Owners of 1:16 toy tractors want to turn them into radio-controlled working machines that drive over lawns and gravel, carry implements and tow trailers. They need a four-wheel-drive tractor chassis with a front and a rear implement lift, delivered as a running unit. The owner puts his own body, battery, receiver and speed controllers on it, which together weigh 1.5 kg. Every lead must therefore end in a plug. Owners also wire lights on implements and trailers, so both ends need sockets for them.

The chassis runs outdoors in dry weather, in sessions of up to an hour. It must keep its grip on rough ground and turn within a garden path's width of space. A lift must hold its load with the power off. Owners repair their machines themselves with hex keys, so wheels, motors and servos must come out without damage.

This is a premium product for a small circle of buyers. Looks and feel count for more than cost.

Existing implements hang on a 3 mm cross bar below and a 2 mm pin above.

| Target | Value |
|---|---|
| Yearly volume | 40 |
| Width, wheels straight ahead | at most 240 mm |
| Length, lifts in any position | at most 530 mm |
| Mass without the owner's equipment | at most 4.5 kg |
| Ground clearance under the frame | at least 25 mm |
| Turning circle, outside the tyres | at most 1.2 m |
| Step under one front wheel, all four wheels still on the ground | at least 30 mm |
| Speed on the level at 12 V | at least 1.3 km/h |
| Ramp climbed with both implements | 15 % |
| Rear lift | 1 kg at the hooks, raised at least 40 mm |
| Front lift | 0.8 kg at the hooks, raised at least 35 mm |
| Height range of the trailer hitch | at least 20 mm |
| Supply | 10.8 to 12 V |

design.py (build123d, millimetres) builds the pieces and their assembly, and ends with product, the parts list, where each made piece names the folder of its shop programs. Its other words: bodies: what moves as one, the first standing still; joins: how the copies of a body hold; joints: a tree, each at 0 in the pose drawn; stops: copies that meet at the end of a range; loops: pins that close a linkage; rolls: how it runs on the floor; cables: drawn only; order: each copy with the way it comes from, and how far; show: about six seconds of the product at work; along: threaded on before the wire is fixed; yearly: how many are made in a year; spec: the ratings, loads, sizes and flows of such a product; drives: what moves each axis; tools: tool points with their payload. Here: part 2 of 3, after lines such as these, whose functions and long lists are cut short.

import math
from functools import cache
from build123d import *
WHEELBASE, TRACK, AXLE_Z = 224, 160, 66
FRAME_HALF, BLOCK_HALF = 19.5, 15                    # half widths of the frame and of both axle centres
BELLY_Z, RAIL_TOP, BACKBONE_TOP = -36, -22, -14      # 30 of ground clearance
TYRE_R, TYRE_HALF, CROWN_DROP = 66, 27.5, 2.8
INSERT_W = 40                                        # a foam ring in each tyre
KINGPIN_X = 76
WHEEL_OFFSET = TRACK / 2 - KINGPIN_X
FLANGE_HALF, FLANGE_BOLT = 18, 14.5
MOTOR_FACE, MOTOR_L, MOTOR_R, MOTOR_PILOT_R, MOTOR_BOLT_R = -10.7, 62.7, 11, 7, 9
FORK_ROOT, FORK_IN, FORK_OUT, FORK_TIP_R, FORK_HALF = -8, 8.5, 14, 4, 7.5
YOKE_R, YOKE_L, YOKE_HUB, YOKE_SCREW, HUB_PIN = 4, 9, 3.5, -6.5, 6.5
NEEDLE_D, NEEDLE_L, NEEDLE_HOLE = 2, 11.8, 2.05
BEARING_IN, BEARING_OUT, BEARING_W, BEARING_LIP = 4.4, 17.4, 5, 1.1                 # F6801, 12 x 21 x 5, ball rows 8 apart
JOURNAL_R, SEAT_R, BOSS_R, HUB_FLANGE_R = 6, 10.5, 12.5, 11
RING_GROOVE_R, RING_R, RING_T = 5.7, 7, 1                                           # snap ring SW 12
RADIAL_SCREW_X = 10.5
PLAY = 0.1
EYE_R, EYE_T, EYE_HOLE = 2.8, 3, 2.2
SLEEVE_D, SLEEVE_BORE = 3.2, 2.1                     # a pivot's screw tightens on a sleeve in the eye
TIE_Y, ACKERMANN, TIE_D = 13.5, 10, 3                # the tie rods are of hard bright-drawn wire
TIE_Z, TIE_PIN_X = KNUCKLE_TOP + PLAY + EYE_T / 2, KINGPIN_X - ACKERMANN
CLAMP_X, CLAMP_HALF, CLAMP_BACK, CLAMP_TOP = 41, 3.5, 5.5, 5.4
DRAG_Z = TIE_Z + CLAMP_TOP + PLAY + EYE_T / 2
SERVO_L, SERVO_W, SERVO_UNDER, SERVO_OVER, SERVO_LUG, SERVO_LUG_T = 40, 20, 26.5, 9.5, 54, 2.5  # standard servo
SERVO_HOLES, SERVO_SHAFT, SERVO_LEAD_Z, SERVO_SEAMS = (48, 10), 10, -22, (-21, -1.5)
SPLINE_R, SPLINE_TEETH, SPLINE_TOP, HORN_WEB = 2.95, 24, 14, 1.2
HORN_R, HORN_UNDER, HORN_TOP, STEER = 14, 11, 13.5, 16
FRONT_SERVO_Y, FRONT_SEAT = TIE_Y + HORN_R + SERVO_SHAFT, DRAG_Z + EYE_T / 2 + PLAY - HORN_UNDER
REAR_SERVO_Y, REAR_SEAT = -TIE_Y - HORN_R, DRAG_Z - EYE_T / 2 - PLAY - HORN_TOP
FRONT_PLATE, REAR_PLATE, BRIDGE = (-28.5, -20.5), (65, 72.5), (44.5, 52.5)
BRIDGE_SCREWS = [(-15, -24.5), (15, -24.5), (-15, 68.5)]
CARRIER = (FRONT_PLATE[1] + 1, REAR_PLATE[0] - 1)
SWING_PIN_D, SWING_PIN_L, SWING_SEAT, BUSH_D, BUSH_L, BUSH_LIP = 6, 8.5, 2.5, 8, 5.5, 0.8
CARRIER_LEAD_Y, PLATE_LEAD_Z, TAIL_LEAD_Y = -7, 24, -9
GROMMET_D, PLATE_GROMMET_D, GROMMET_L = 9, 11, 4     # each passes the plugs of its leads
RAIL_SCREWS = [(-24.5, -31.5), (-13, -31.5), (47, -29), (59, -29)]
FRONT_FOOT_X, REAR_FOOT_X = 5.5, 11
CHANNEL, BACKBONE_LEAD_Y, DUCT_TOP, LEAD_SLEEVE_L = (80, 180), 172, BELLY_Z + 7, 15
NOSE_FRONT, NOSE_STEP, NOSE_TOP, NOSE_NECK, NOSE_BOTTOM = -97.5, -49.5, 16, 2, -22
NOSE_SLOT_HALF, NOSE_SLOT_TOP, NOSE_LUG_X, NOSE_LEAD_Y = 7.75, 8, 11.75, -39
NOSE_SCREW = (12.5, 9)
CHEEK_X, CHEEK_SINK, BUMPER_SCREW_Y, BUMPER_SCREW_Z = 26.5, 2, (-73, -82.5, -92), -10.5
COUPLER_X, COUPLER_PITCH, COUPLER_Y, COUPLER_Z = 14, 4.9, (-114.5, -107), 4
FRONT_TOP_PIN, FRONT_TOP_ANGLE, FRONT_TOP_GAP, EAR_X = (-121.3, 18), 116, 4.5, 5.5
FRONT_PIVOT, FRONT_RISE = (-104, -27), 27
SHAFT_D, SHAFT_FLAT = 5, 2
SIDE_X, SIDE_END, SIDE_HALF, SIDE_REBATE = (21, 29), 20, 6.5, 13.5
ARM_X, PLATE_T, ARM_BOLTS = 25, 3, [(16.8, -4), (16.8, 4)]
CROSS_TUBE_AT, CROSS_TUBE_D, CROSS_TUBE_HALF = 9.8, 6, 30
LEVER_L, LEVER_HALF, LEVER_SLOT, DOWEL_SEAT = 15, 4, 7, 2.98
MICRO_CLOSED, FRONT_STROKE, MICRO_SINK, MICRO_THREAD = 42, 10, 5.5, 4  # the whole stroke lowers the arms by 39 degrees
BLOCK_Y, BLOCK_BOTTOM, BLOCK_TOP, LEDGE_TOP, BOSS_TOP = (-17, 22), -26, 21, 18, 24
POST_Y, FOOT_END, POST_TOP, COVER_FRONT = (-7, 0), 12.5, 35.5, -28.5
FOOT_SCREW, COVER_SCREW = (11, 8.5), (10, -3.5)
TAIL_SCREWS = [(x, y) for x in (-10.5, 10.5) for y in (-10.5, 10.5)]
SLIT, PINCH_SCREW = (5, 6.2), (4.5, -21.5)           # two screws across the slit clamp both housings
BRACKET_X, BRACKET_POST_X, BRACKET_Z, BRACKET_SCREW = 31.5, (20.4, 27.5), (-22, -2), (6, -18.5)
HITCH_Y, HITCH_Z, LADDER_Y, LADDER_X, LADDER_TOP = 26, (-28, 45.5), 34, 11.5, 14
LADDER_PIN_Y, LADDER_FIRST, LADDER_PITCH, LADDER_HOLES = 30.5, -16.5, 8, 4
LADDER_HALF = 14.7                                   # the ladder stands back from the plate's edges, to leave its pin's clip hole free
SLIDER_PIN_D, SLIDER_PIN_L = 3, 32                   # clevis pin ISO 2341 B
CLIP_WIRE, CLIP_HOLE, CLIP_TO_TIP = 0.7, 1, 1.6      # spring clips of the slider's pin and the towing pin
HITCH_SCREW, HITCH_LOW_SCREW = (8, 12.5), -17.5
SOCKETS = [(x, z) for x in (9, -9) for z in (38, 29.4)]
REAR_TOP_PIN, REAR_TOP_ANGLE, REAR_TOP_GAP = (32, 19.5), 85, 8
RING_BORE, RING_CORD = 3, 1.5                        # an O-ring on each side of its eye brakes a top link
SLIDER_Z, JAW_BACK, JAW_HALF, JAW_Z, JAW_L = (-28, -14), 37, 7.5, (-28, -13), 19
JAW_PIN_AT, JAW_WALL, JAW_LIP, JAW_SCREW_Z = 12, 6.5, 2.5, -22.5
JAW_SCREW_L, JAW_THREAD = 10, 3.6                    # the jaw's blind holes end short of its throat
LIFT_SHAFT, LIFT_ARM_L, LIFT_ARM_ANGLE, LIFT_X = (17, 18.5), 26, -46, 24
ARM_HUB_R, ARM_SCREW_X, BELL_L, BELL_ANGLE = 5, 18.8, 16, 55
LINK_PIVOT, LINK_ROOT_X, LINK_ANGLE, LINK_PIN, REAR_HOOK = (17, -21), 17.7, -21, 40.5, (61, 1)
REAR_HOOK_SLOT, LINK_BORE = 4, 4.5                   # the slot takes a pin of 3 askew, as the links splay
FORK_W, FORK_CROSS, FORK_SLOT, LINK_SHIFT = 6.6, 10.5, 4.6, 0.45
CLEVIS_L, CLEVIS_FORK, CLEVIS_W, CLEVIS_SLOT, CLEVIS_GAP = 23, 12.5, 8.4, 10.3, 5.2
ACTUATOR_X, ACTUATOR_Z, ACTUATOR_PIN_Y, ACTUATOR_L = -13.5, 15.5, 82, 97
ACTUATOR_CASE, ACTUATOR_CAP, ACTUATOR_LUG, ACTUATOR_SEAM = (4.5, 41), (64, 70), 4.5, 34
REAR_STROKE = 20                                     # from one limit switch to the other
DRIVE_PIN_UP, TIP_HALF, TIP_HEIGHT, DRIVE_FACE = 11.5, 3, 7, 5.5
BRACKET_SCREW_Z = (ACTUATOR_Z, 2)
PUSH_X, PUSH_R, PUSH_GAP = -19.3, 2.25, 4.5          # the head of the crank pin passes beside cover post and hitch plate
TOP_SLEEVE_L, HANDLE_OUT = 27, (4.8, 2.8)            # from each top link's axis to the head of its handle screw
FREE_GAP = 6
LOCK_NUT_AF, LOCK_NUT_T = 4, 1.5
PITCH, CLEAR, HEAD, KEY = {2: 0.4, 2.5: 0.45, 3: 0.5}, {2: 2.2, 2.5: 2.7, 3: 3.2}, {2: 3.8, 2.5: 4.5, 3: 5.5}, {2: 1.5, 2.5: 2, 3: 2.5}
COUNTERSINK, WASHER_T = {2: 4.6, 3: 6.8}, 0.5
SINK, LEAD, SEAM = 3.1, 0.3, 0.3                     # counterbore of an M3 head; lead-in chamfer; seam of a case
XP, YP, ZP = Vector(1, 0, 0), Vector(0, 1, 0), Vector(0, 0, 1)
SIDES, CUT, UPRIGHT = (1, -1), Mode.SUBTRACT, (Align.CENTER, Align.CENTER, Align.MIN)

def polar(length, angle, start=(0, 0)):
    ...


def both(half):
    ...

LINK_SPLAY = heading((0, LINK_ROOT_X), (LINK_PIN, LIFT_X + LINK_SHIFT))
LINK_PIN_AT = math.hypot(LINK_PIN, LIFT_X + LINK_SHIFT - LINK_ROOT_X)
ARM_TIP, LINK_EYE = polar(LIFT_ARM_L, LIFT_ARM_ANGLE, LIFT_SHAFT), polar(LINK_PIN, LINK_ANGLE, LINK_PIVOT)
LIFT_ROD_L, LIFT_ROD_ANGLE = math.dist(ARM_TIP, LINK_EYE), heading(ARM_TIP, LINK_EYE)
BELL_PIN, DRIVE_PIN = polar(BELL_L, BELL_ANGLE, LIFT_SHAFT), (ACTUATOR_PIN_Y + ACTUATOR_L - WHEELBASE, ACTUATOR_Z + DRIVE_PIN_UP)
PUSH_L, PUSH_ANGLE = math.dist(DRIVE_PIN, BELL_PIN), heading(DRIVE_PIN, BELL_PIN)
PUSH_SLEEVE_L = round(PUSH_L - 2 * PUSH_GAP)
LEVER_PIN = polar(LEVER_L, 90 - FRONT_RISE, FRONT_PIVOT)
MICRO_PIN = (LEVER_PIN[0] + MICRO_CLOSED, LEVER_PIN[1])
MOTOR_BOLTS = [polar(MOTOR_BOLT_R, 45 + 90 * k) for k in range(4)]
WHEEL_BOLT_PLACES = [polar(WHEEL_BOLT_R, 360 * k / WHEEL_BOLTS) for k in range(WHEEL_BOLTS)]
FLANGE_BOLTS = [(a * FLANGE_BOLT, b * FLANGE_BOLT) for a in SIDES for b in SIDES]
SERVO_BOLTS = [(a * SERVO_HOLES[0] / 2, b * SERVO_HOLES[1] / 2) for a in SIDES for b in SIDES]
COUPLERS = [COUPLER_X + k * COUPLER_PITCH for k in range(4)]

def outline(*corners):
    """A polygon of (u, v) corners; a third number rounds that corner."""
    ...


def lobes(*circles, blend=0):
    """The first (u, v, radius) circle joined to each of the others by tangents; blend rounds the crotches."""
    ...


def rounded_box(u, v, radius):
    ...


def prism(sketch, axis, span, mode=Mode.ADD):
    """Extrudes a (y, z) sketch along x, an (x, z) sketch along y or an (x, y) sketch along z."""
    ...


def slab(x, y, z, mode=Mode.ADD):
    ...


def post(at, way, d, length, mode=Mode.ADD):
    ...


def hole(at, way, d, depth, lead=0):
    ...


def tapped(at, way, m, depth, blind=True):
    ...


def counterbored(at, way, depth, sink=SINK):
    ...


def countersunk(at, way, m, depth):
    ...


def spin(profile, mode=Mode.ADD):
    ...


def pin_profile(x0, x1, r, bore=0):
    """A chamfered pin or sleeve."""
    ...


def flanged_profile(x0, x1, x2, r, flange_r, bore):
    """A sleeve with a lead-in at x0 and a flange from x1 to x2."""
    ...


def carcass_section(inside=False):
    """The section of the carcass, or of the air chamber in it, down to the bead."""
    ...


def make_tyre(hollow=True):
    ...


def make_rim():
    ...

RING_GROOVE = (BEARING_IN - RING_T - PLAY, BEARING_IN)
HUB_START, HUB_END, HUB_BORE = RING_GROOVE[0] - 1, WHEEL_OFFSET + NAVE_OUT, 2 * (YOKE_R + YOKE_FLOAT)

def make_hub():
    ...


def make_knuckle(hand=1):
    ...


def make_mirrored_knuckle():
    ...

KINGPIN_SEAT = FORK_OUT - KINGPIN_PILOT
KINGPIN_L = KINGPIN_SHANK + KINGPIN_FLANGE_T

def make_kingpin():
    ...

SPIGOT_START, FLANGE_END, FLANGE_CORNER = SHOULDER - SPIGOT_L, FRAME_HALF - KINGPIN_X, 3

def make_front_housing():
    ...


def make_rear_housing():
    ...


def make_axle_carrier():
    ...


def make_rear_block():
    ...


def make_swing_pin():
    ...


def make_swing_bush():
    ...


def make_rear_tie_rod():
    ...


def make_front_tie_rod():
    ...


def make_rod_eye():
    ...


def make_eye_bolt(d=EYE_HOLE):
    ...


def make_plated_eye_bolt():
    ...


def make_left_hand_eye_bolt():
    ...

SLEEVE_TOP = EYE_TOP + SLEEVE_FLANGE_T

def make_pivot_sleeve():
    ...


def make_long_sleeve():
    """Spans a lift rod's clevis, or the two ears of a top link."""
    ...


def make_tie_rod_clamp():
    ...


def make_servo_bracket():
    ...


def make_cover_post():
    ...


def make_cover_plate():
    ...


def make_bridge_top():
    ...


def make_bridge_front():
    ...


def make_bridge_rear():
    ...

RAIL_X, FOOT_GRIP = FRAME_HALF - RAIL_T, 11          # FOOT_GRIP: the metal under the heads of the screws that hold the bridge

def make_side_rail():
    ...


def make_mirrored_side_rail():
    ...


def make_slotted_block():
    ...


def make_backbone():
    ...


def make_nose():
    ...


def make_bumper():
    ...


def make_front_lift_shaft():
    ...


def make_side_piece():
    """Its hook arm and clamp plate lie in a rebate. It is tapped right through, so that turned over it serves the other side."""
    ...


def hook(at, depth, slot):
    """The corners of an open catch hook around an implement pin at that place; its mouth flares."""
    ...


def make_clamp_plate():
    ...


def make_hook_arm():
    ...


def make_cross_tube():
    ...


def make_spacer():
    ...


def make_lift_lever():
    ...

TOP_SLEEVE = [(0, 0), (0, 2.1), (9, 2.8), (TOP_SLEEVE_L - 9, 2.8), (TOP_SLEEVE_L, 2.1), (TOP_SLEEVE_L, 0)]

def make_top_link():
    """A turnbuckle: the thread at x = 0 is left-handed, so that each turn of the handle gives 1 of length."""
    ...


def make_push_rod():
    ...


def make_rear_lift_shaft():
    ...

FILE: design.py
def make_lift_arm(side=1):
    inner, outer = LIFT_X - PLATE_T / 2, LIFT_X + PLATE_T / 2
    tips = [(LIFT_ARM_L, 0)] + [polar(BELL_L, BELL_ANGLE - LIFT_ARM_ANGLE)] * (side < 0)
    with BuildPart() as part:
        prism(lobes((0, 0, ARM_HUB_R + 0.2), *[(*tip, EYE_R) for tip in tips], blend=3.2), "x", (side * inner, side * outer))
        post((side * inner, 0, 0), -side * XP, 2 * ARM_HUB_R, inner - BLOCK_HALF - PLAY)
        hole((side * (BLOCK_HALF + PLAY), 0, 0), side * XP, SHAFT_D, outer, LEAD)
        hole((side * outer, *tips[0]), -side * XP, EYE_HOLE, PLATE_T)
        for tip in tips[1:]:
            post((side * inner, *tip), XP, 5, inner + PUSH_X - EYE_T / 2 - PLAY)
            tapped((side * outer, *tip), XP, 2, outer + PUSH_X, blind=False)
        tapped((side * ARM_SCREW_X, 0, ARM_HUB_R), -ZP, 3, ARM_HUB_R, blind=False)
    return part.part


def make_crank_arm():
    return make_lift_arm(-1)


def make_lift_fork():
    half, gap = FORK_W / 2, EYE_T / 2 + PLAY
    with BuildPart() as part:
        prism(outline((-half, -half, half - 0.1), (FORK_CROSS + half, -half), (FORK_CROSS + half, half), (-half, half, half - 0.1)), "x", both(half))
        prism(outline((-half, -half), (half, -half), (half, FORK_CROSS + half, half - 0.1), (-half, FORK_CROSS + half, half - 0.1)), "z", both(half), Mode.INTERSECT)
        slab(both(gap), (-half, FORK_SLOT), both(half), CUT)
        slab(both(half), (FORK_CROSS - half, FORK_CROSS + half), (-gap, SLEEVE_TOP), CUT)
        tapped((half, 0, 0), -XP, 2, FORK_W, blind=False)
        tapped((0, FORK_CROSS, half), -ZP, 2, FORK_W, blind=False)
    return part.part


def make_clevis():
    half, high = CLEVIS_W / 2, 3
    with BuildPart() as part:
        prism(outline((-CLEVIS_FORK, -high), (high, -high, high - 0.1), (high, high, high - 0.1), (-CLEVIS_FORK, high)), "x", both(half))
        post((0, -CLEVIS_FORK, 0), -YP, 5.5, CLEVIS_L - CLEVIS_FORK)
        slab(both(CLEVIS_GAP / 2), (-CLEVIS_SLOT, high), both(high), CUT)
        tapped((half, 0, 0), -XP, 2, CLEVIS_W, blind=False)
        tapped((0, -CLEVIS_L, 0), YP, 3, 8)
    return part.part


LINK_HOLES = [(0, LINK_BORE), (LINK_PIN_AT, SLEEVE_D)]
LINK_GAP = 2 * (LINK_ROOT_X - BLOCK_HALF - WASHER_T)
LINK_BUSH_L = LINK_GAP + 0.8
LINK_BUSH = flanged_profile(0, LINK_GAP, LINK_BUSH_L, LINK_BORE / 2 - 0.02, 3.5, 1.55)


def make_link_bush():
    with BuildPart() as part:
        spin(LINK_BUSH)
    return part.part


def link_axis(hand):
    """The way across the tractor, as a splayed link has it."""
    return ZP.rotate(Axis.Y, hand * LINK_SPLAY)


def make_lower_link(hand=1):
    """Both holes are reamed askew, so that the link turns truly on bush and sleeve and keeps its splay."""
    with BuildPart() as part:
        prism(outline((-4, 4, 3.9), (-4, -4, 3.9), (LINK_PIN_AT, -3.4), *hook(REAR_HOOK, 5.1, REAR_HOOK_SLOT), (LINK_PIN_AT, 3.4)), "z", (0, PLATE_T))
        for u, d in LINK_HOLES:
            hole(Vector(u, 0, PLATE_T / 2) - link_axis(hand) * PLATE_T, link_axis(hand), d, 2 * PLATE_T)
    return part.part


def make_mirrored_lower_link():
    return make_lower_link(-1)


def make_actuator_bracket():
    """The actuator's lug is screwed between two cheeks, and its case bears on their ends."""
    y0, y1, z = REAR_PLATE[1], ACTUATOR_PIN_Y + ACTUATOR_CASE[0] - 0.05, ACTUATOR_Z
    with BuildPart() as part:
        slab(both(6), (y0, y0 + 5), (-3, z + 8.5))
        slab(both(6), (y0, y1), (z - 8.5, z + 8.5))
        slab(both(6), (y0 + 5, y1), (z - ACTUATOR_LUG - 0.03, z + ACTUATOR_LUG + 0.03), CUT)
        hole((0, ACTUATOR_PIN_Y, z + 8.5), -ZP, CLEAR[3], 8.5)
        hole((0, ACTUATOR_PIN_Y, z + 8.5), -ZP, 6, 1)
        tapped((0, ACTUATOR_PIN_Y, z), -ZP, 3, 8.5, blind=False)
        for z in BRACKET_SCREW_Z:
            tapped((0, y0, z), YP, 3, 5, blind=False)
    return part.part


DRIVE_BOSS = PUSH_X - ACTUATOR_X + EYE_T / 2 + PLAY


def make_drive_plate():
    with BuildPart() as part:
        prism(rounded_box(both(4), (-8, DRIVE_PIN_UP + 3.5), 2.5), "x", (TIP_HALF - 1, DRIVE_FACE))
        slab((0, TIP_HALF), both(4), both(TIP_HEIGHT / 2 + 0.03), CUT)
        post((TIP_HALF, 0, DRIVE_PIN_UP), -XP, 5, TIP_HALF - DRIVE_BOSS)
        hole((DRIVE_FACE, 0, 0), -XP, CLEAR[3], DRIVE_FACE)
        tapped((DRIVE_BOSS, 0, DRIVE_PIN_UP), XP, 2, DRIVE_FACE - DRIVE_BOSS, blind=False)
    return part.part


# ---- Hitch
EAR_SINK, LADDER_D = 2 * EAR_X - 10, SLIDER_PIN_D + 0.1  # the top link's screw ends flush with the far ear
JAW_SINK = JAW_BACK + JAW_THREAD - JAW_SCREW_L - HITCH_Y


def make_hitch_plate():
    y0, (py, pz) = BLOCK_Y[1], REAR_TOP_PIN
    with BuildPart() as part:
        slab(both(BLOCK_HALF), (y0, HITCH_Y), HITCH_Z)
        slab(both(EAR_X), (HITCH_Y, py + 3.2), (LADDER_TOP, pz + 3.5))
        slab(both(CLEVIS_GAP / 2), (HITCH_Y, py + 3.2), (LADDER_TOP, pz + 3.5), CUT)
        for s in SIDES:
            slab((s * LADDER_X, s * LADDER_HALF), (HITCH_Y, LADDER_Y), (HITCH_Z[0], LADDER_TOP))
            hole((s * HITCH_SCREW[0], HITCH_Y, HITCH_SCREW[1]), -YP, CLEAR[2.5], HITCH_Y - y0)
            hole((s * PINCH_SCREW[0], HITCH_Y, PINCH_SCREW[1]), -YP, 3.2, HITCH_Y - y0)  # the key's way to the pinch screws
        hole((-EAR_X, py, pz), XP, CLEAR[2], EAR_X)
        hole((-EAR_X, py, pz), XP, 4, EAR_SINK)
        tapped((EAR_X, py, pz), -XP, 2, EAR_X, blind=False)
        countersunk((0, HITCH_Y, HITCH_LOW_SCREW), -YP, 3, HITCH_Y - y0)
        for k in range(LADDER_HOLES):
            hole((LADDER_HALF, LADDER_PIN_Y, LADDER_FIRST + k * LADDER_PITCH), -XP, LADDER_D, 2 * LADDER_HALF)
        for x, z in SOCKETS:
            hole((x, HITCH_Y, z), -YP, 5.2, HITCH_Y - y0)
    return part.part


def make_hitch_slider():
    half = LADDER_X - PLAY
    with BuildPart() as part:
        prism(outline((-half, HITCH_Y), (half, HITCH_Y), (half, JAW_BACK, 3.5), (-half, JAW_BACK, 3.5)), "z", SLIDER_Z)
        hole((half, LADDER_PIN_Y, LADDER_FIRST), -XP, LADDER_D, 2 * half, LEAD)
        for s in SIDES:
            counterbored((s * JAW_HALF / 2, HITCH_Y, JAW_SCREW_Z), YP, JAW_BACK - HITCH_Y, JAW_SINK)
    return part.part


def make_towing_jaw():
    (z0, z1), w = JAW_Z, JAW_HALF
    with BuildPart() as part:
        prism(outline((-w, 0), (w, 0), (w, JAW_L - 5.5, 2), (w - 4, JAW_L, 2), (4 - w, JAW_L, 2), (-w, JAW_L - 5.5, 2)), "z", JAW_Z)
        mouth = outline((JAW_WALL, z0 + JAW_LIP + 1.2, 3.2), (JAW_L + 1, z0 + JAW_LIP - 0.7), (JAW_L + 1, z1 - JAW_LIP + 0.7), (JAW_WALL, z1 - JAW_LIP - 1.2, 3.2))
        prism(mouth, "x", both(w), CUT)
        hole((0, JAW_PIN_AT, z1), -ZP, 2.6, z1 - z0)
        for s in SIDES:
            tapped((s * w / 2, 0, JAW_SCREW_Z), YP, 3, JAW_THREAD + 1.5 * PITCH[3])
    return part.part


TOWING_CLIP = JAW_Z[0] - JAW_Z[1] - 0.6              # a spring clip under the jaw keeps the pin down
TOWING_TIP = TOWING_CLIP - CLIP_TO_TIP
TOWING_PIN = [(TOWING_TIP, 0), (TOWING_TIP, 0.8), (TOWING_TIP + 0.6, 1.25), (0, 1.25), (0, 2.4), (3, 3.3), (7, 3.3), (10, 0.3, 3), (10, 0)]


def make_towing_pin():
    with BuildPart() as part:
        spin(TOWING_PIN)
        hole((TOWING_CLIP, 2, 0), -YP, CLIP_HOLE, 4)
    return part.part


# ---- Bought parts
def socket(top, key, depth):
    with BuildSketch() as sketch:
        RegularPolygon(key / 2, 6, major_radius=False)
    prism(sketch.sketch, "z", (top - depth, top), CUT)


@cache
def cap_screw(m, length):
    with BuildPart() as part:
        post((0, 0, 0), ZP, HEAD[m], m)
        chamfer(part.edges().sort_by(Axis.Z)[-1], m / 12)
        post((0, 0, 0), -ZP, m, length)
        socket(m, KEY[m], 0.55 * m)
    return part.part


@cache
def flat_screw(m, length):
    with BuildPart() as part:
        with Locations((0, 0, -0.62 * m)):
            Cone(m / 2, 1.12 * m, 0.62 * m, align=UPRIGHT)
        post((0, 0, 0), -ZP, m, length)
        socket(0, KEY[m] - 0.3, 0.44 * m)
    return part.part


@cache
def set_screw(m, length):
    with BuildPart() as part:
        post((0, 0, 0), -ZP, m, length)
        chamfer(part.edges().sort_by(Axis.Z)[0], 0.12 * m)
        socket(0, m / 2, 1.2)
    return part.part


@cache
def rod(d, length):
    with BuildPart() as part:
        post((0, 0, 0), ZP, d, length)
    return part.part


@cache
def studding(length):
    with BuildPart() as part:
        post((0, 0, 0), -ZP, 3, length)
    return part.part


def make_nut(m=2, across=4, height=1.6):
    with BuildPart() as part:
        with BuildSketch():
            RegularPolygon(across / 2, 6, major_radius=False)
            Circle(m / 2, mode=CUT)
        extrude(amount=height)
    return part.part


def make_tyre_insert():
    """A flat foam ring, as the tyre squeezes its corners. It stands between the beads and carries the load, as there is no air pressure."""
    with BuildPart() as part:
        revolve(carcass_section(inside=True), Axis.X)
        slab(both(INSERT_W / 2), both(TYRE_R), both(TYRE_R), Mode.INTERSECT)
    return part.part


def make_snap_ring():
    with BuildPart() as part:
        post((0, 0, 0), XP, 2 * RING_R, RING_T)
        hole((0, 0, 0), XP, 2 * RING_GROOVE_R, RING_T)
        slab((0, RING_T), both(1), (0, RING_R), CUT)
    return part.part


def make_needle():
    with BuildPart() as part:
        spin(pin_profile(*both(NEEDLE_L / 2), NEEDLE_D / 2))
    return part.part


def make_slider_pin():
    with BuildPart() as part:
        spin(flanged_profile(-SLIDER_PIN_L, 0, 1, SLIDER_PIN_D / 2 - 0.01, 2.5, 0))
        hole((CLIP_TO_TIP - SLIDER_PIN_L, 2, 0), -YP, 0.8, 4)
    return part.part


def make_spring_clip():
    """Its straight leg passes through a pin on the z axis, and the waved one snaps round it."""
    corners = [(0, -3.4), (0, 7.8), (3.6, 7.8), (3.6, 4.6), (0.6, 2.3), (2.5, 0), (0.6, -2.3), (1.8, -3.6)]
    with BuildPart() as part:
        with BuildLine() as path:
            FilletPolyline(*corners, radius=(1.7, 1.7, 1.7, 1, 1, 1))
        with BuildSketch(Plane((*corners[0], 0), z_dir=YP)):
            Circle(CLIP_WIRE / 2)
        sweep(path=path.wire())
    return part.part


def make_washer():
    with BuildPart() as part:
        post((0, 0, 0), ZP, 7, WASHER_T)
        hole((0, 0, 0), ZP, CLEAR[3], WASHER_T)
    return part.part


def make_bearing_inner():
    with BuildPart() as part:
        spin([(0, JOURNAL_R), (0, JOURNAL_R + 1.45), (BEARING_W, JOURNAL_R + 1.45), (BEARING_W, JOURNAL_R)])
    return part.part


def make_bearing_outer():
    bore, lip = JOURNAL_R + 1.5, SEAT_R + 1
    with BuildPart() as part:
        spin([(0, bore), (0, lip), (BEARING_LIP, lip), (BEARING_LIP, SEAT_R), (BEARING_W, SEAT_R), (BEARING_W, bore)])
    return part.part


MOTOR_BACK, TAG_Y, TAG_H = MOTOR_FACE - MOTOR_L, 7, 1.2


def make_motor():
    with BuildPart() as part:
        post((MOTOR_FACE, 0, 0), -XP, 2 * MOTOR_R, MOTOR_L)
        post((MOTOR_FACE, 0, 0), XP, 2 * MOTOR_PILOT_R, 1.5)
        hole((MOTOR_FACE + 1.5, 0, 0), -XP, 4.05, 8)
        for s in SIDES:
            slab((MOTOR_BACK - TAG_H, MOTOR_BACK), (s * TAG_Y - 0.25, s * TAG_Y + 0.25), both(1))
        for y, z in MOTOR_BOLTS:
            hole((MOTOR_FACE, y, z), -XP, 2, 4.5)
    return part.part


FUSE_L, FUSE_HALF = 4.6, 1.6
FUSE_Y = TAG_Y - 0.25 - FUSE_L / 2                   # it lies on the motor's back, with one end soldered to a tag


def make_fuse():
    with BuildPart() as part:
        slab((-TAG_H, 0), both(FUSE_L / 2), both(FUSE_HALF))
    return part.part


def make_motor_shaft():
    with BuildPart() as part:
        post((MOTOR_FACE - 6.4, 0, 0), XP, 4, 6.4 - MOTOR_FACE - 4.1)
        slab((-YOKE_L, 0), (1.5, 2), both(2), CUT)
    return part.part


def make_yoke(side):
    """Half of the cardan joint: the inner one (side -1) is forked across y, the outer one across z."""
    with BuildPart() as part:
        post((side * YOKE_HUB, 0, 0), side * XP, 2 * YOKE_R, YOKE_L - YOKE_HUB)
        for s in SIDES:
            prism(lobes((0, 0, 1.6), (side * (YOKE_HUB + 1), 0, 1.6)), "z" if side > 0 else "y", (s * 2.4, s * 3.6))
        way = ZP if side > 0 else YP
        hole(way * YOKE_R, -way, 1.85, 2 * YOKE_R)
        if side > 0:
            hole((HUB_PIN, YOKE_R, 0), -YP, NEEDLE_D + PLAY, 2 * YOKE_R)
        else:
            hole((-YOKE_L, 0, 0), XP, 4, 5)
            hole((YOKE_SCREW, YOKE_R, 0), -YP, 3, YOKE_R)
    return part.part


def make_spider():
    with BuildPart() as part:
        Sphere(2.35)
        for way in (YP, ZP):
            post(way * 3.6, -way, 1.8, 7.2)
    return part.part


def seam(u, v, radius, axis, at):
    """A fine groove round a case of that section."""
    with BuildSketch() as ring:
        add(rounded_box((u[0] - 1, u[1] + 1), (v[0] - 1, v[1] + 1), radius))
        add(rounded_box((u[0] + SEAM, u[1] - SEAM), (v[0] + SEAM, v[1] - SEAM), radius), mode=CUT)
    prism(ring.sketch, axis, (at, at + SEAM), CUT)


def make_servo():
    with BuildPart() as part:
        prism(rounded_box(both(SERVO_L / 2), both(SERVO_W / 2), 1.5), "z", (-SERVO_UNDER, SERVO_OVER))
        chamfer(part.edges().group_by(Axis.Z)[-1], 0.8)
        for z in SERVO_SEAMS:
            seam(both(SERVO_L / 2), both(SERVO_W / 2), 1.5, "z", z)
        prism(rounded_box(both(SERVO_LUG / 2), both(SERVO_W / 2 - 1), 1.5), "z", (0, SERVO_LUG_T))
        prism(outline(*[(s * x, z) for s in SIDES for x, z in ((SERVO_LUG / 2 - 1, SERVO_LUG_T), (SERVO_L / 2, SERVO_LUG_T + 2))[::s]]), "y", both(0.7))
        post((SERVO_SHAFT, 0, 0), ZP, 14, HORN_UNDER - 0.2)
        hole((SERVO_SHAFT, 0, HORN_UNDER), -ZP, 5.95, 6)
        for x, y in SERVO_BOLTS:
            hole((x, y, 0), ZP, CLEAR[2.5], SERVO_LUG_T)
    return part.part


def spline():
    return outline(*[polar(SPLINE_R - 0.3 * (k % 2), 180 * k / SPLINE_TEETH) for k in range(2 * SPLINE_TEETH)])


def make_servo_shaft():
    with BuildPart() as part:
        post((0, 0, HORN_UNDER - 5.9), ZP, 2 * SPLINE_R, 5.7)
        prism(spline(), "z", (HORN_UNDER - 1, SPLINE_TOP))
        hole((0, 0, SPLINE_TOP), -ZP, 3, 6)
    return part.part


def make_servo_horn():
    with BuildPart() as part:
        prism(lobes((0, 0, 5.5), (HORN_R, 0, 2.4)), "z", (HORN_UNDER, HORN_TOP))
        post((0, 0, HORN_UNDER), ZP, 10, 6.5)
        prism(spline(), "z", (HORN_UNDER, SPLINE_TOP), CUT)
        hole((0, 0, SPLINE_TOP), ZP, CLEAR[3], HORN_WEB)
        hole((0, 0, SPLINE_TOP + HORN_WEB), ZP, 6, 3)
        hole((HORN_R, 0, HORN_UNDER), ZP, 2, HORN_TOP - HORN_UNDER)
    return part.part


def make_actuator():
    section = (-8.5, 7.5), (-12.5, 8)
    with BuildPart() as part:
        prism(rounded_box(*section, 1.2), "y", ACTUATOR_CASE)
        prism(outline((section[0][0] + 4, ACTUATOR_CASE[0]), (section[0][0], ACTUATOR_CASE[0] + 12), (section[0][0], ACTUATOR_CASE[0])), "z", section[1], CUT)
        seam(*section, 1.2, "y", ACTUATOR_SEAM)
        slab(both(SEAM / 2), ACTUATOR_CASE, (section[1][1] - SEAM, section[1][1]), CUT)
        prism(rounded_box((ACTUATOR_CASE[0] + 4, ACTUATOR_SEAM - 2), (-9.5, 4.5), 1), "x", (section[0][1] - SEAM, section[0][1]), CUT)
        prism(rounded_box(both(6.5), (-8.5, 8.5), 4.5), "y", (ACTUATOR_CASE[1], ACTUATOR_CAP[0]))
        prism(lobes((0, 0, 4), (0, 6, 4)), "z", both(ACTUATOR_LUG))
        hole((0, 0, ACTUATOR_LUG), -ZP, 3.05, 2 * ACTUATOR_LUG)
        hole((0, ACTUATOR_CAP[0], 0), -YP, 9.1, 36)
    return part.part


def make_actuator_cap():
    with BuildPart() as part:
        prism(rounded_box(both(7.8), both(10), 5.5), "y", ACTUATOR_CAP)
        hole((0, ACTUATOR_CAP[0], 0), YP, 9.1, 6)
    return part.part


def make_actuator_rod():
    with BuildPart() as part:
        post((0, -4.2, 0), -YP, 9, ACTUATOR_L - 4.2 - 28 - REAR_STROKE)
        slab(both(TIP_HALF), (-4.2, 4), both(TIP_HEIGHT / 2))
        hole((TIP_HALF, 0, 0), -XP, 3, 2 * TIP_HALF)
    return part.part


def make_micro_actuator():
    with BuildPart() as part:
        prism(rounded_box((-33.5, -3.2), (-6, 15.5), 2), "x", both(7.5))
        prism(lobes((0, 0, 3), (-5, 0, 3)), "x", both(2))
        hole((2, 0, 0), -XP, 3.1, 4)
        hole((0, -33.5, 0), YP, 6.1, 24)
    return part.part


def make_micro_rod():
    with BuildPart() as part:
        post((0, 7.5, 0), YP, 6, 25)
        prism(lobes((0, 0, 2.9), (8, 0, 2.4)), "x", both(1.5))
        hole((1.5, 0, 0), -XP, 3.1, 3)
    return part.part


def make_coupler():
    with BuildPart() as part:
        post((0, 0, 0), ZP, 4.6, 2.8)
        fillet(part.edges().sort_by(Axis.Z)[-1], 1)
        post((0, 0, 0), -ZP, 3, 7.5)
        post((0, 0, 0), -ZP, 1.2, 11)
        hole((0, 0, 2.8), -ZP, 2, 6)
    return part.part


def make_trailer_socket(lid):
    with BuildPart() as part:
        if lid:
            prism(rounded_box(both(4), both(4.1), 0.8), "z", (0, 2))
            post((0, 0, 0), ZP, 6.6, 4)
            post((-2, 3, 3.2), XP, 2, 4)
            for k in range(6):
                hole((*polar(2, 60 * k), 4), -ZP, 1.1, 0.6)
        else:
            post((0, 0, 0), ZP, 8.2, 4)
            hole((0, 0, 4), -ZP, 6.4, 2)
            for k in range(5):
                post((*polar(1.9, 72 * k), 2), ZP, 0.8, 1.5)
        post((0, 0, 0), -ZP, 5, 7)
        hole((0, 0, 0), -ZP, 2.2, 7)
    return part.part


def make_socket_nut():
    with BuildPart() as part:
        post((0, 0, 0), ZP, 8, 2.5)
        hole((0, 0, 0), ZP, 5, 2.5)
    return part.part


def make_grommet(d):
    with BuildPart() as part:
        post((0, 0, 0), ZP, d + 2, 0.8)
        post((0, 0, 0), -ZP, d + 0.1, GROMMET_L)
        hole((0, 0, 0.8), -ZP, d - 1.6, GROMMET_L + 0.8)
    return part.part


def make_lead_sleeve():
    with BuildPart() as part:
        post((0, 0, 0), ZP, GROMMET_D + 0.1, LEAD_SLEEVE_L)
        hole((0, 0, 0), ZP, GROMMET_D - 1.5, LEAD_SLEEVE_L)
    return part.part


def make_friction_ring():
    with BuildPart() as part:
        Torus((RING_BORE + RING_CORD) / 2, RING_CORD / 2)
    return part.part


POLE_PITCH = 2.54


def make_plug(poles):
    with BuildPart() as part:
        slab((0, 12), both(POLE_PITCH * poles / 2 + 0.2), (0, 2.8))
        chamfer(part.edges().filter_by(Axis.X).group_by(Axis.Z)[-1], 0.6)
        for k in range(poles):
            hole((12, POLE_PITCH * (k - (poles - 1) / 2), 1.4), -XP, 1, 5)
    return part.part


# ---- Where the copies stand
FRONT, REAR = Location((0, 0, AXLE_Z)), Location((0, WHEELBASE, AXLE_Z))
TURNED = Rot(0, 0, 180)
CORNERS = ["front left", "front right", "rear left", "rear right"]
ENDS = [axle * side * Pos(KINGPIN_X, 0, 0) for axle in (FRONT, REAR) for side in (Location(), TURNED)]
AXLES = [FRONT, REAR * TURNED]                       # both steering linkages have their servo toward +y
SERVOS = [FRONT * Location((0, FRONT_SERVO_Y, FRONT_SEAT), (0, 0, -90)), REAR * Pos(0, REAR_SERVO_Y, REAR_SEAT)]
HORNS = [servo * Location((SERVO_SHAFT, 0, 0), (0, 0, turn)) for servo, turn in zip(SERVOS, (0, 90))]
DRAG_X = (0, -SERVO_SHAFT)                           # where each drag link meets its horn
DRAG_ROD = (25, 16)


def facing(at, way):
    return Plane(at, z_dir=way).location


def swung(x, at, angle):
    """A place at x and at (y, z), whose y axis stands at that angle."""
    return Location((x, *at), (angle, 0, 0))


def point(place, *at):
    return (place * Pos(*at)).position


def way_of(place, way):
    return point(place, *way) - place.position


LYING = Plane((0, 0, 0), x_dir=YP, z_dir=XP).location  # lays a piece's x along an arm, and its z across the tractor
FRONT_LIFT = FRONT * swung(0, FRONT_PIVOT, 180 - FRONT_RISE)
SIDE_PIECES = [FRONT_LIFT * side * Pos(ARM_X, 0, 0) for side in (Location(), Rot(0, 180, 0))]
HOOK_ARMS = [FRONT_LIFT * Pos(s * ARM_X, 0, 0) * Rot(0, 180, 0) * LYING * Pos(0, 0, -PLATE_T / 2) for s in SIDES]
LIFT_ARMS = REAR * swung(0, LIFT_SHAFT, LIFT_ARM_ANGLE)
LIFT_RODS = [REAR * swung(s * LIFT_X, ARM_TIP, LIFT_ROD_ANGLE) for s in SIDES]
LOWER_LINKS = [REAR * swung(s * LINK_ROOT_X, LINK_PIVOT, LINK_ANGLE) * Rot(0, 0, -s * LINK_SPLAY) * LYING * Pos(0, 0, -PLATE_T / 2) for s in SIDES]
PUSH_ROD = REAR * swung(PUSH_X, DRIVE_PIN, PUSH_ANGLE) * LYING
TOP_LINKS = [(FRONT * swung(0, FRONT_TOP_PIN, FRONT_TOP_ANGLE) * LYING, FRONT_TOP_GAP), (REAR * swung(0, REAR_TOP_PIN, REAR_TOP_ANGLE) * LYING, REAR_TOP_GAP)]
ACTUATOR = FRONT * Pos(ACTUATOR_X, ACTUATOR_PIN_Y, ACTUATOR_Z)
ACTUATOR_TIP = ACTUATOR * Pos(0, ACTUATOR_L, 0)
JAW = REAR * Pos(0, JAW_BACK, 0)
TRAILER_SOCKETS = [REAR * Plane((x, HITCH_Y, z), x_dir=-XP, z_dir=YP).location for x, z in SOCKETS]
TOWING_PIN_PLACE, SLIDER_PIN_PLACE = JAW * Location((0, JAW_PIN_AT, JAW_Z[1]), (0, -90, 0)), REAR * Pos(LADDER_HALF, LADDER_PIN_Y, LADDER_FIRST)
CLIPS = [place * Location((x, 0, 0), (0, 90, 0)) for place, x in ((SLIDER_PIN_PLACE, CLIP_TO_TIP - SLIDER_PIN_L), (TOWING_PIN_PLACE, TOWING_CLIP))]

# Each kind of screw: its shape, thread, length and places
SCREWS = {
    "Wheel screw": (flat_screw, 2, 4, [end * facing((HUB_END - 0.05, y, z), XP) for end in ENDS for y, z in WHEEL_BOLT_PLACES]),
    "Motor screw": (cap_screw, 2, 6, [end * facing((FORK_ROOT, y, z), XP) for end in ENDS for y, z in MOTOR_BOLTS]),
    "Kingpin screw": (cap_screw, 3, 14, [end * facing((0, 0, s * (KINGPIN_SEAT + KINGPIN_L)), s * ZP) for end in ENDS for s in SIDES]),
    "Yoke set screw": (set_screw, 3, 3, [end * facing((YOKE_SCREW, 4.5, 0), YP) for end in ENDS]),

    "Flange screw": (cap_screw, 2.5, 10, [end * facing((FLANGE_END, y, z), XP) for end in ENDS[:2] for y, z in FLANGE_BOLTS]),
    "Housing screw": (cap_screw, 3, 6, [REAR * Pos(s * RADIAL_SCREW_X, 0, BLOCK_TOP - SINK) for s in SIDES]),
    "Pinch screw": (cap_screw, 3, 20, [REAR * facing((s * PINCH_SCREW[0], BLOCK_Y[1] - SINK, PINCH_SCREW[1]), YP) for s in SIDES]),
    "Spline screw": (cap_screw, 3, 6, [horn * Pos(0, 0, SPLINE_TOP + HORN_WEB) for horn in HORNS]),
    "Servo screw": (cap_screw, 2.5, 8, [servo * Pos(x, y, SERVO_LUG_T) for servo in SERVOS for x, y in SERVO_BOLTS]),
    "Tie rod screw": (cap_screw, 2, 8, [axle * Pos(s * TIE_PIN_X, TIE_Y, TIE_Z + SLEEVE_TOP) for axle in AXLES for s in SIDES]),
    "Drag link screw": (cap_screw, 2, 6, [axle * Pos(-CLAMP_X, TIE_Y, DRAG_Z + SLEEVE_TOP) for axle in AXLES]),
    "Front horn screw": (cap_screw, 2, 6, [AXLES[0] * facing((DRAG_X[0], TIE_Y, DRAG_Z - SLEEVE_TOP), -ZP)]),
    "Rear horn screw": (cap_screw, 2, 6, [AXLES[1] * Pos(DRAG_X[1], TIE_Y, DRAG_Z + SLEEVE_TOP)]),
    "Clamp set screw": (set_screw, 3, 4, [axle * facing((-CLAMP_X, TIE_Y - CLAMP_BACK, TIE_Z), -YP) for axle in AXLES]),
    "Front swing screw": (cap_screw, 3, 8, [FRONT * facing((0, FRONT_PLATE[0] + SINK, 0), -YP)]),
    "Rear swing screw": (cap_screw, 3, 10, [FRONT * facing((0, REAR_PLATE[1], 0), YP)]),
    "Bridge screw": (cap_screw, 3, 10, [FRONT * Pos(x, y, BRIDGE[1] - SINK) for x, y in BRIDGE_SCREWS]),
    "Bridge foot screw": (cap_screw, 3, 16, [FRONT * facing((s * x, sum(y) / 2, z - FOOT_GRIP), -ZP)
                                             for x, y, z in ((FRONT_FOOT_X, FRONT_PLATE, RAIL_TOP), (REAR_FOOT_X, REAR_PLATE, BACKBONE_TOP)) for s in SIDES]),
    "Rail screw": (flat_screw, 3, 8, [FRONT * facing((s * (FRAME_HALF - 0.05), y, z), s * XP) for s in SIDES for y, z in RAIL_SCREWS]),
    "Nose screw": (cap_screw, 3, 12, [FRONT * facing((s * NOSE_SCREW[0], FRONT_PLATE[1] - SINK, NOSE_SCREW[1]), YP) for s in SIDES]),
    "Bumper screw": (cap_screw, 3, 10, [FRONT * facing((s * (CHEEK_X - CHEEK_SINK), y, BUMPER_SCREW_Z), s * XP) for s in SIDES for y in BUMPER_SCREW_Y]),
    "Tail screw": (cap_screw, 3, 12, [REAR * facing((x, y, BELLY_Z + SINK), -ZP) for x, y in TAIL_SCREWS]),
    "Servo bracket screw": (cap_screw, 3, 16, [REAR * facing((s * (BRACKET_X - 2), REAR_SERVO_Y + t * BRACKET_SCREW[0], BRACKET_SCREW[1]), s * XP) for s in SIDES for t in SIDES]),
    "Post screw": (cap_screw, 3, 8, [REAR * Pos(s * FOOT_SCREW[0], FOOT_SCREW[1], BOSS_TOP) for s in SIDES]),
    "Cover screw": (flat_screw, 2, 8, [REAR * Pos(s * COVER_SCREW[0], COVER_SCREW[1], POST_TOP + PLATE_T - 0.05) for s in SIDES]),
    "Hitch screw": (cap_screw, 2.5, 10, [REAR * facing((s * HITCH_SCREW[0], HITCH_Y, HITCH_SCREW[1]), YP) for s in SIDES]),
    "Hitch lower screw": (flat_screw, 3, 10, [REAR * facing((0, HITCH_Y - 0.05, HITCH_LOW_SCREW), YP)]),
    "Jaw screw": (cap_screw, 3, JAW_SCREW_L, [REAR * facing((s * JAW_HALF / 2, HITCH_Y + JAW_SINK, JAW_SCREW_Z), -YP) for s in SIDES]),
    "Actuator bracket screw": (cap_screw, 3, 8, [FRONT * facing((ACTUATOR_X, REAR_PLATE[0] + 3.5, z), -YP) for z in BRACKET_SCREW_Z]),
    "Actuator screw": (cap_screw, 3, 16, [ACTUATOR * Pos(0, 0, 7.5)]),
    "Drive plate screw": (cap_screw, 3, 8, [ACTUATOR_TIP * facing((DRIVE_FACE, 0, 0), XP)]),
    "Drive pin screw": (cap_screw, 2, 10, [REAR * facing((PUSH_X - SLEEVE_TOP, *DRIVE_PIN), -XP)]),
    "Crank pin screw": (cap_screw, 2, 8, [REAR * facing((PUSH_X + SLEEVE_TOP, *BELL_PIN), XP)]),
    "Arm set screw": (set_screw, 3, 3, [LIFT_ARMS * Pos(s * ARM_SCREW_X, 0, SHAFT_FLAT + 3) for s in SIDES]),
    "Fork screw": (cap_screw, 2, 6, [place * seat for place, s in zip(LIFT_RODS, SIDES) for seat in (facing((s * FORK_W / 2, 0, 0), s * XP), Pos(0, FORK_CROSS, FORK_W / 2))]),
    "Clevis screw": (cap_screw, 2, 8, [place * facing((s * CLEVIS_W / 2, LIFT_ROD_L, 0), s * XP) for place, s in zip(LIFT_RODS, SIDES)]),
    "Link screw": (cap_screw, 3, 10, [REAR * facing((s * (BLOCK_HALF + WASHER_T + LINK_BUSH_L), *LINK_PIVOT), s * XP) for s in SIDES]),
    "Front actuator screw": (cap_screw, 3, 25, [FRONT * facing((MICRO_SINK - FRAME_HALF, *MICRO_PIN), -XP)]),
    "Front set screw": (set_screw, 3, 3, [FRONT_LIFT * Pos(x, 0, SHAFT_FLAT + 3) for x in (ARM_X, -ARM_X, 0)]),
    "Hook arm screw": (cap_screw, 2, 10, [FRONT_LIFT * facing((s * SIDE_X[1], y, z), s * XP) for s in SIDES for y, z in ARM_BOLTS]),
    "Front top link screw": (cap_screw, 2, 14, [FRONT * facing((EAR_X, *FRONT_TOP_PIN), XP)]),
    "Rear top link screw": (cap_screw, 2, 10, [REAR * facing((EAR_SINK - EAR_X, *REAR_TOP_PIN), -XP)]),
    "Handle screw": (cap_screw, 2, 10, [place * facing((gap + TOP_SLEEVE_L / 2, -out, 0), -YP) for (place, gap), out in zip(TOP_LINKS, HANDLE_OUT)]),
}
NUTS = [*[FRONT_LIFT * facing((s * SIDE_X[0], y, z), -s * XP) for s in SIDES for y, z in ARM_BOLTS], FRONT * facing((-EAR_X, *FRONT_TOP_PIN), -XP),
        *[place * facing((gap + TOP_SLEEVE_L / 2, TOP_SLEEVE[2][1], 0), YP) for place, gap in TOP_LINKS]]
BEARINGS = [end * place for end in ENDS for place in (Pos(BEARING_IN, 0, 0), Pos(BEARING_OUT, 0, 0) * TURNED)]
ROD_EYES = [axle * Location((x, TIE_Y, z), (0, 0, turn)) for axle, horn_x in zip(AXLES, DRAG_X)
            for x, z, turn in ((TIE_PIN_X, TIE_Z, 180), (-TIE_PIN_X, TIE_Z, 0), (horn_x, DRAG_Z, 180), (-CLAMP_X, DRAG_Z, 0))]
EYE_BOLTS = [place * Pos(gap + TOP_SLEEVE_L + FREE_GAP, 0, 0) * TURNED for place, gap in TOP_LINKS]
PLATED_EYES = [*[place * Location((0, FORK_CROSS, 0), (0, 0, 90)) for place in LIFT_RODS], PUSH_ROD, PUSH_ROD * Pos(PUSH_L, 0, 0) * TURNED]
PIVOT_SLEEVES = [place * Rot(0, 90 if place in (ROD_EYES[2], PUSH_ROD) else -90, 0) for place in ROD_EYES + PLATED_EYES]  # each flange lies under its screw's head
LONG_SLEEVES = [*[place * Pos(0, LIFT_ROD_L, 0) for place in LIFT_RODS], FRONT * Pos(0, *FRONT_TOP_PIN), REAR * Pos(0, *REAR_TOP_PIN)]
FUSES = [end * Pos(MOTOR_BACK, s * FUSE_Y, 0) for end, s in zip(ENDS, 2 * SIDES)]
GROMMETS = [FRONT * facing((0, CARRIER_LEAD_Y, FLANGE_HALF), ZP), FRONT * Pos(0, BACKBONE_LEAD_Y, BACKBONE_TOP)]
SERVO_PLUGS = [FRONT * Pos(-8, -46, NOSE_TOP) * TURNED, FRONT * Pos(3, 162, BACKBONE_TOP) * TURNED]
POWER_PLUGS = [FRONT * place for place in (Pos(-7, -32.5, NOSE_TOP) * TURNED, Pos(7, -46, NOSE_TOP), Pos(-7, -38.5, NOSE_TOP) * TURNED,
                                           *[Pos(3, y, BACKBONE_TOP) * TURNED for y in (154.5, 148.5, 142.5)])]


def screws(name):
    shape, m, length, places = SCREWS[name]
    return [place * shape(m, length) for place in places]


if __name__ == "__main__":
    tyre, rim, hub, kingpin = make_tyre(), make_rim(), make_hub(), make_kingpin()
    knuckle, mirrored_knuckle, front_housing, rear_housing = make_knuckle(), make_mirrored_knuckle(), make_front_housing(), make_rear_housing()
    motor, motor_shaft, inner_yoke, outer_yoke, spider = make_motor(), make_motor_shaft(), make_yoke(-1), make_yoke(1), make_spider()
    bearing_inner, bearing_outer, swing_pin, swing_bush = make_bearing_inner(), make_bearing_outer(), make_swing_pin(), make_swing_bush()
    servo, horn, servo_bracket, clamp = make_servo(), make_servo_horn(), make_servo_bracket(), make_tie_rod_clamp()
    rod_eye, eye_bolt, top_link, nut, washer = make_rod_eye(), make_eye_bolt(), make_top_link(), make_nut(), make_washer()
    side_piece, hook_arm, clamp_plate, spacer = make_side_piece(), make_hook_arm(), make_clamp_plate(), make_spacer()
    lift_fork, clevis, link_bush, plated_eye_bolt = make_lift_fork(), make_clevis(), make_link_bush(), make_plated_eye_bolt()
    coupler, lidded_socket, open_socket, socket_nut = make_coupler(), make_trailer_socket(True), make_trailer_socket(False), make_socket_nut()
    servo_plug, power_plug, grommet, pivot_sleeve = make_plug(3), make_plug(2), make_grommet(GROMMET_D), make_pivot_sleeve()
    needle, snap_ring, fuse, servo_shaft, plate_grommet = make_needle(), make_snap_ring(), make_fuse(), make_servo_shaft(), make_grommet(PLATE_GROMMET_D)
    left_hand_eye_bolt, lock_nut = make_left_hand_eye_bolt(), make_nut(3, LOCK_NUT_AF, LOCK_NUT_T)
    long_sleeve, friction_ring, spring_clip = make_long_sleeve(), make_friction_ring(), make_spring_clip()
    tyre_insert = make_tyre_insert()
    assembly = Compound(children=[
        FRONT * make_backbone(),  # Backbone-1
        FRONT * Plane.YZ.offset(RAIL_X).location * make_side_rail(),  # Left side rail-1
        FRONT * TURNED * Plane.YZ.offset(RAIL_X).location * make_mirrored_side_rail(),  # Right side rail-1
        FRONT * make_slotted_block(),  # Slotted block-1
        FRONT * make_bridge_front(),  # Bridge front plate-1
        FRONT * make_bridge_rear(),  # Bridge rear plate-1
        FRONT * make_bridge_top(),  # Bridge top-1
        FRONT * make_nose(),  # Nose-1
        FRONT * make_bumper(),  # Bumper-1
        *[FRONT * facing((x, COUPLER_Y[0], COUPLER_Z), -YP) * coupler for x in COUPLERS[:2]],  # Red coupler
        *[FRONT * facing((x, COUPLER_Y[0], COUPLER_Z), -YP) * coupler for x in COUPLERS[2:]],  # Green coupler
        FRONT * make_axle_carrier(),  # Axle carrier-1
        *[FRONT * Location((0, y, 0), (0, 0, s * 90)) * swing_bush for y, s in zip(CARRIER, SIDES)],  # Swing bush
        *[FRONT * Location((0, y - s * SWING_SEAT, 0), (0, 0, s * 90)) * swing_pin for y, s in zip((FRONT_PLATE[1], REAR_PLATE[0]), SIDES)],  # Swing pin
        REAR * make_rear_block(),  # Rear axle block-1
        *[end * front_housing for end in ENDS[:2]],  # Front housing
        *[end * rear_housing for end in ENDS[2:]],  # Rear housing
        *[end * motor for end in ENDS],  # Gear motor
        *[end * motor_shaft for end in ENDS],  # Motor shaft
        *[place * fuse for place in FUSES],  # Motor fuse
        *[end * inner_yoke for end in ENDS],  # Inner yoke
        *[end * spider for end in ENDS],  # Spider
        *[end * outer_yoke for end in ENDS],  # Outer yoke
        *[end * Location((HUB_PIN, 0, 0), (0, 0, 90)) * needle for end in ENDS],  # Drive needle
        *[end * knuckle for end in (ENDS[0], ENDS[3])],  # Knuckle
        *[end * mirrored_knuckle for end in ENDS[1:3]],  # Mirrored knuckle
        *[end * Location((0, 0, s * KINGPIN_SEAT), (0, -s * 90, 0)) * kingpin for end in ENDS for s in SIDES],  # Kingpin
        *[place * bearing_outer for place in BEARINGS],  # Bearing outer ring
        *[place * bearing_inner for place in BEARINGS],  # Bearing inner ring
        *[end * hub for end in ENDS],  # Hub
        *[end * Pos(RING_GROOVE[0], 0, 0) * snap_ring for end in ENDS],  # Snap ring
        *[end * Pos(WHEEL_OFFSET, 0, 0) * rim for end in ENDS],  # Rim
        *[axle * Pos(s * TRACK / 2, 0, 0) * tyre for axle in (FRONT, REAR) for s in SIDES],  # Tyre
        *[end * Pos(WHEEL_OFFSET, 0, 0) * tyre_insert for end in ENDS],  # Tyre insert
        *[place * servo for place in SERVOS],  # Servo
        *[place * servo_shaft for place in HORNS],  # Servo shaft
        *[place * horn for place in HORNS],  # Servo horn
        *[REAR * Pos(0, REAR_SERVO_Y, 0) * side * servo_bracket for side in (Location(), TURNED)],  # Servo bracket
        AXLES[0] * Pos(0, TIE_Y, TIE_Z) * make_front_tie_rod(),  # Front tie rod-1
        AXLES[1] * Pos(0, TIE_Y, TIE_Z) * make_rear_tie_rod(),  # Rear tie rod-1
        *[axle * Pos(-CLAMP_X, TIE_Y, TIE_Z) * clamp for axle in AXLES],  # Tie rod clamp
        *[place * rod_eye for place in ROD_EYES],  # Rod eye
        *[place * pivot_sleeve for place in PIVOT_SLEEVES],  # Pivot sleeve
        *[place * long_sleeve for place in LONG_SLEEVES],  # Long sleeve
        AXLES[0] * facing(((DRAG_X[0] - CLAMP_X + DRAG_ROD[0]) / 2, TIE_Y, DRAG_Z), XP) * studding(DRAG_ROD[0]),  # Front drag rod-1
        AXLES[1] * facing(((DRAG_X[1] - CLAMP_X + DRAG_ROD[1]) / 2, TIE_Y, DRAG_Z), XP) * studding(DRAG_ROD[1]),  # Rear drag rod-1
        REAR * make_cover_post(),  # Cover post-1
        REAR * Pos(0, 0, POST_TOP) * make_cover_plate(),  # Cover plate-1
        FRONT_LIFT * make_front_lift_shaft(),  # Front lift shaft-1
        FRONT_LIFT * make_lift_lever(),  # Lift lever-1
        *[FRONT_LIFT * side * Pos(NOSE_LUG_X + PLAY, 0, 0) * spacer for side in (Location(), TURNED)],  # Spacer
        *[place * side_piece for place in SIDE_PIECES],  # Side piece
        *[place * Pos(SIDE_X[0] - ARM_X, 0, 0) * LYING * clamp_plate for place in SIDE_PIECES],  # Clamp plate
        FRONT_LIFT * Pos(0, CROSS_TUBE_AT, 0) * make_cross_tube(),  # Cross tube-1
        *[place * hook_arm for place in HOOK_ARMS],  # Hook arm
        FRONT * Pos(0, *MICRO_PIN) * make_micro_actuator(),  # Front actuator-1
        FRONT * Pos(0, *LEVER_PIN) * make_micro_rod(),  # Front actuator rod-1
        FRONT * facing((-LEVER_HALF, *LEVER_PIN), XP) * rod(3, 8),  # Lever pin-1
        *[place * Pos(gap, 0, 0) * top_link for place, gap in TOP_LINKS],  # Top link
        *[place * eye_bolt for place in EYE_BOLTS],  # Eye bolt
        *[place * left_hand_eye_bolt for place, _ in TOP_LINKS],  # Left-hand eye bolt
        *[place * facing((gap + TOP_SLEEVE_L, 0, 0), XP) * lock_nut for place, gap in TOP_LINKS],  # Lock nut
        FRONT * Pos(ACTUATOR_X, 0, 0) * make_actuator_bracket(),  # Actuator bracket-1
        ACTUATOR * make_actuator(),  # Rear actuator-1
        ACTUATOR * make_actuator_cap(),  # Rear actuator cap-1
        ACTUATOR_TIP * make_actuator_rod(),  # Rear actuator rod-1
        ACTUATOR_TIP * make_drive_plate(),  # Drive plate-1
        PUSH_ROD * Pos((PUSH_L - PUSH_SLEEVE_L) / 2, 0, 0) * make_push_rod(),  # Push rod-1
        LIFT_ARMS * make_rear_lift_shaft(),  # Rear lift shaft-1
        LIFT_ARMS * make_lift_arm(),  # Lift arm-1
        LIFT_ARMS * make_crank_arm(),  # Crank arm-1
        *[place * lift_fork for place in LIFT_RODS],  # Lift fork
        *[place * plated_eye_bolt for place in PLATED_EYES],  # Plated eye bolt
        *[place * Pos(0, LIFT_ROD_L, 0) * clevis for place in LIFT_RODS],  # Clevis
        LOWER_LINKS[0] * make_lower_link(),  # Lower link-1
        LOWER_LINKS[1] * make_mirrored_lower_link(),  # Mirrored lower link-1
        *[REAR * Location((s * (BLOCK_HALF + WASHER_T), *LINK_PIVOT), (0, 0, 90 - 90 * s)) * link_bush for s in SIDES],  # Link bush
        *[REAR * facing((s * BLOCK_HALF, *LINK_PIVOT), s * XP) * washer for s in SIDES],  # Washer
        REAR * make_hitch_plate(),  # Hitch plate-1
        REAR * make_hitch_slider(),  # Hitch slider-1
        SLIDER_PIN_PLACE * make_slider_pin(),  # Slider pin-1
        JAW * make_towing_jaw(),  # Towing jaw-1
        TOWING_PIN_PLACE * make_towing_pin(),  # Towing pin-1
        *[place * spring_clip for place in CLIPS],  # Spring clip
        *[place * lidded_socket for place in TRAILER_SOCKETS[:2]],  # Lidded socket
        *[place * open_socket for place in TRAILER_SOCKETS[2:]],  # Open socket
        *[place * facing((0, 0, BLOCK_Y[1] - HITCH_Y), -ZP) * socket_nut for place in TRAILER_SOCKETS],  # Socket nut
        *[place * facing((0, 0, 0), -ZP) * rod(2.2, 11) for place in TRAILER_SOCKETS],  # Socket terminal
        *[place * servo_plug for place in SERVO_PLUGS],  # Servo plug
        *[place * power_plug for place in POWER_PLUGS],  # Power plug
        *[place * grommet for place in GROMMETS],  # Grommet
        *[FRONT * facing((0, y, PLATE_LEAD_Z), -s * YP) * plate_grommet for y, s in zip(FRONT_PLATE, SIDES)],  # Plate grommet
        REAR * Pos(0, TAIL_LEAD_Y, DUCT_TOP) * make_lead_sleeve(),  # Lead sleeve-1
        *[place * Pos(0, 0, s * (EYE_T + CLEVIS_GAP) / 4) * friction_ring for place, _ in TOP_LINKS for s in SIDES],  # Friction ring
        *[place * nut for place in NUTS],  # Nut
        *screws("Wheel screw"),  # Wheel screw
        *screws("Motor screw"),  # Motor screw
        *screws("Kingpin screw"),  # Kingpin screw
        *screws("Yoke set screw"),  # Yoke set screw
        *screws("Flange screw"),  # Flange screw
        *screws("Housing screw"),  # Housing screw
        *screws("Pinch screw"),  # Pinch screw
        *screws("Spline screw"),  # Spline screw
        *screws("Servo screw"),  # Servo screw
        *screws("Tie rod screw"),  # Tie rod screw
        *screws("Drag link screw"),  # Drag link screw
        *screws("Front horn screw"),  # Front horn screw
        *screws("Rear horn screw"),  # Rear horn screw
        *screws("Clamp set screw"),  # Clamp set screw
        *screws("Front swing screw"),  # Front swing screw
        *screws("Rear swing screw"),  # Rear swing screw
        *screws("Bridge screw"),  # Bridge screw
        *screws("Bridge foot screw"),  # Bridge foot screw
        *screws("Rail screw"),  # Rail screw
        *screws("Nose screw"),  # Nose screw
        *screws("Bumper screw"),  # Bumper screw
        *screws("Tail screw"),  # Tail screw
        *screws("Servo bracket screw"),  # Servo bracket screw
        *screws("Post screw"),  # Post screw
        *screws("Cover screw"),  # Cover screw
        *screws("Hitch screw"),  # Hitch screw
        *screws("Hitch lower screw"),  # Hitch lower screw
        *screws("Jaw screw"),  # Jaw screw
        *screws("Actuator bracket screw"),  # Actuator bracket screw
        *screws("Actuator screw"),  # Actuator screw
        *screws("Drive plate screw"),  # Drive plate screw
        *screws("Drive pin screw"),  # Drive pin screw
        *screws("Crank pin screw"),  # Crank pin screw
        *screws("Arm set screw"),  # Arm set screw
        *screws("Fork screw"),  # Fork screw
        *screws("Clevis screw"),  # Clevis screw
        *screws("Link screw"),  # Link screw
        *screws("Front actuator screw"),  # Front actuator screw
        *screws("Front set screw"),  # Front set screw
        *screws("Hook arm screw"),  # Hook arm screw
        *screws("Front top link screw"),  # Front top link screw
        *screws("Rear top link screw"),  # Rear top link screw
        *screws("Handle screw"),  # Handle screw
    ])


# ---- The product
def copies(name, *numbers):
    return [f"{name}-{n}" for n in numbers]


def share(name, count, k):
    """The k-th lot of count copies."""
    return copies(name, *range(k * count + 1, (k + 1) * count + 1))


ALU, BRASS, STAINLESS, BRONZE = "aluminium 6061-T6", "brass C360", "stainless steel 303", "phosphor bronze"
MADE = {
    ALU: ["Backbone", "Left side rail", "Right side rail", "Slotted block", "Nose", "Axle carrier", "Rear axle block", "Front housing", "Rear housing",
          "Knuckle", "Mirrored knuckle", "Rim", "Servo bracket", "Tie rod clamp", "Cover post", "Cover plate", "Actuator bracket", "Drive plate",
          "Lift arm", "Crank arm", "Hitch plate", "Hitch slider"],
    BRASS: ["Bridge front plate", "Bridge rear plate", "Bridge top", "Lift lever", "Spacer", "Side piece", "Cross tube", "Top link",
            "Eye bolt", "Left-hand eye bolt", "Plated eye bolt", "Pivot sleeve", "Push rod", "Lift fork", "Clevis", "Towing jaw", "Towing pin"],
    "brass C260": ["Hook arm", "Clamp plate", "Lower link", "Mirrored lower link"],
    STAINLESS: ["Hub", "Swing pin", "Front lift shaft", "Rear lift shaft", "Rod eye", "Link bush", "Long sleeve"],
    "stainless steel 304": ["Front tie rod", "Rear tie rod"],
    BRONZE: ["Kingpin", "Swing bush"],
    "rubber NR": ["Tyre"],
    "PA12": ["Bumper"],
}
FINISH = {"rubber NR": "black rubber", "PA12": "#7c8080 plastic", ALU: "aluminium", BRASS: "brass", "brass C260": "brass", BRONZE: "bronze"}


def thread(male, d, start, end, pitch=None):
    return {"male": male, "d": d, "pitch": pitch or PITCH[d], "from": list(start), "to": list(end)}


def bought(name, finish, material, grams, *threads):
    return {"bought": name, "finish": finish, "material": material, "grams": grams, **({"threads": list(threads)} if threads else {})}
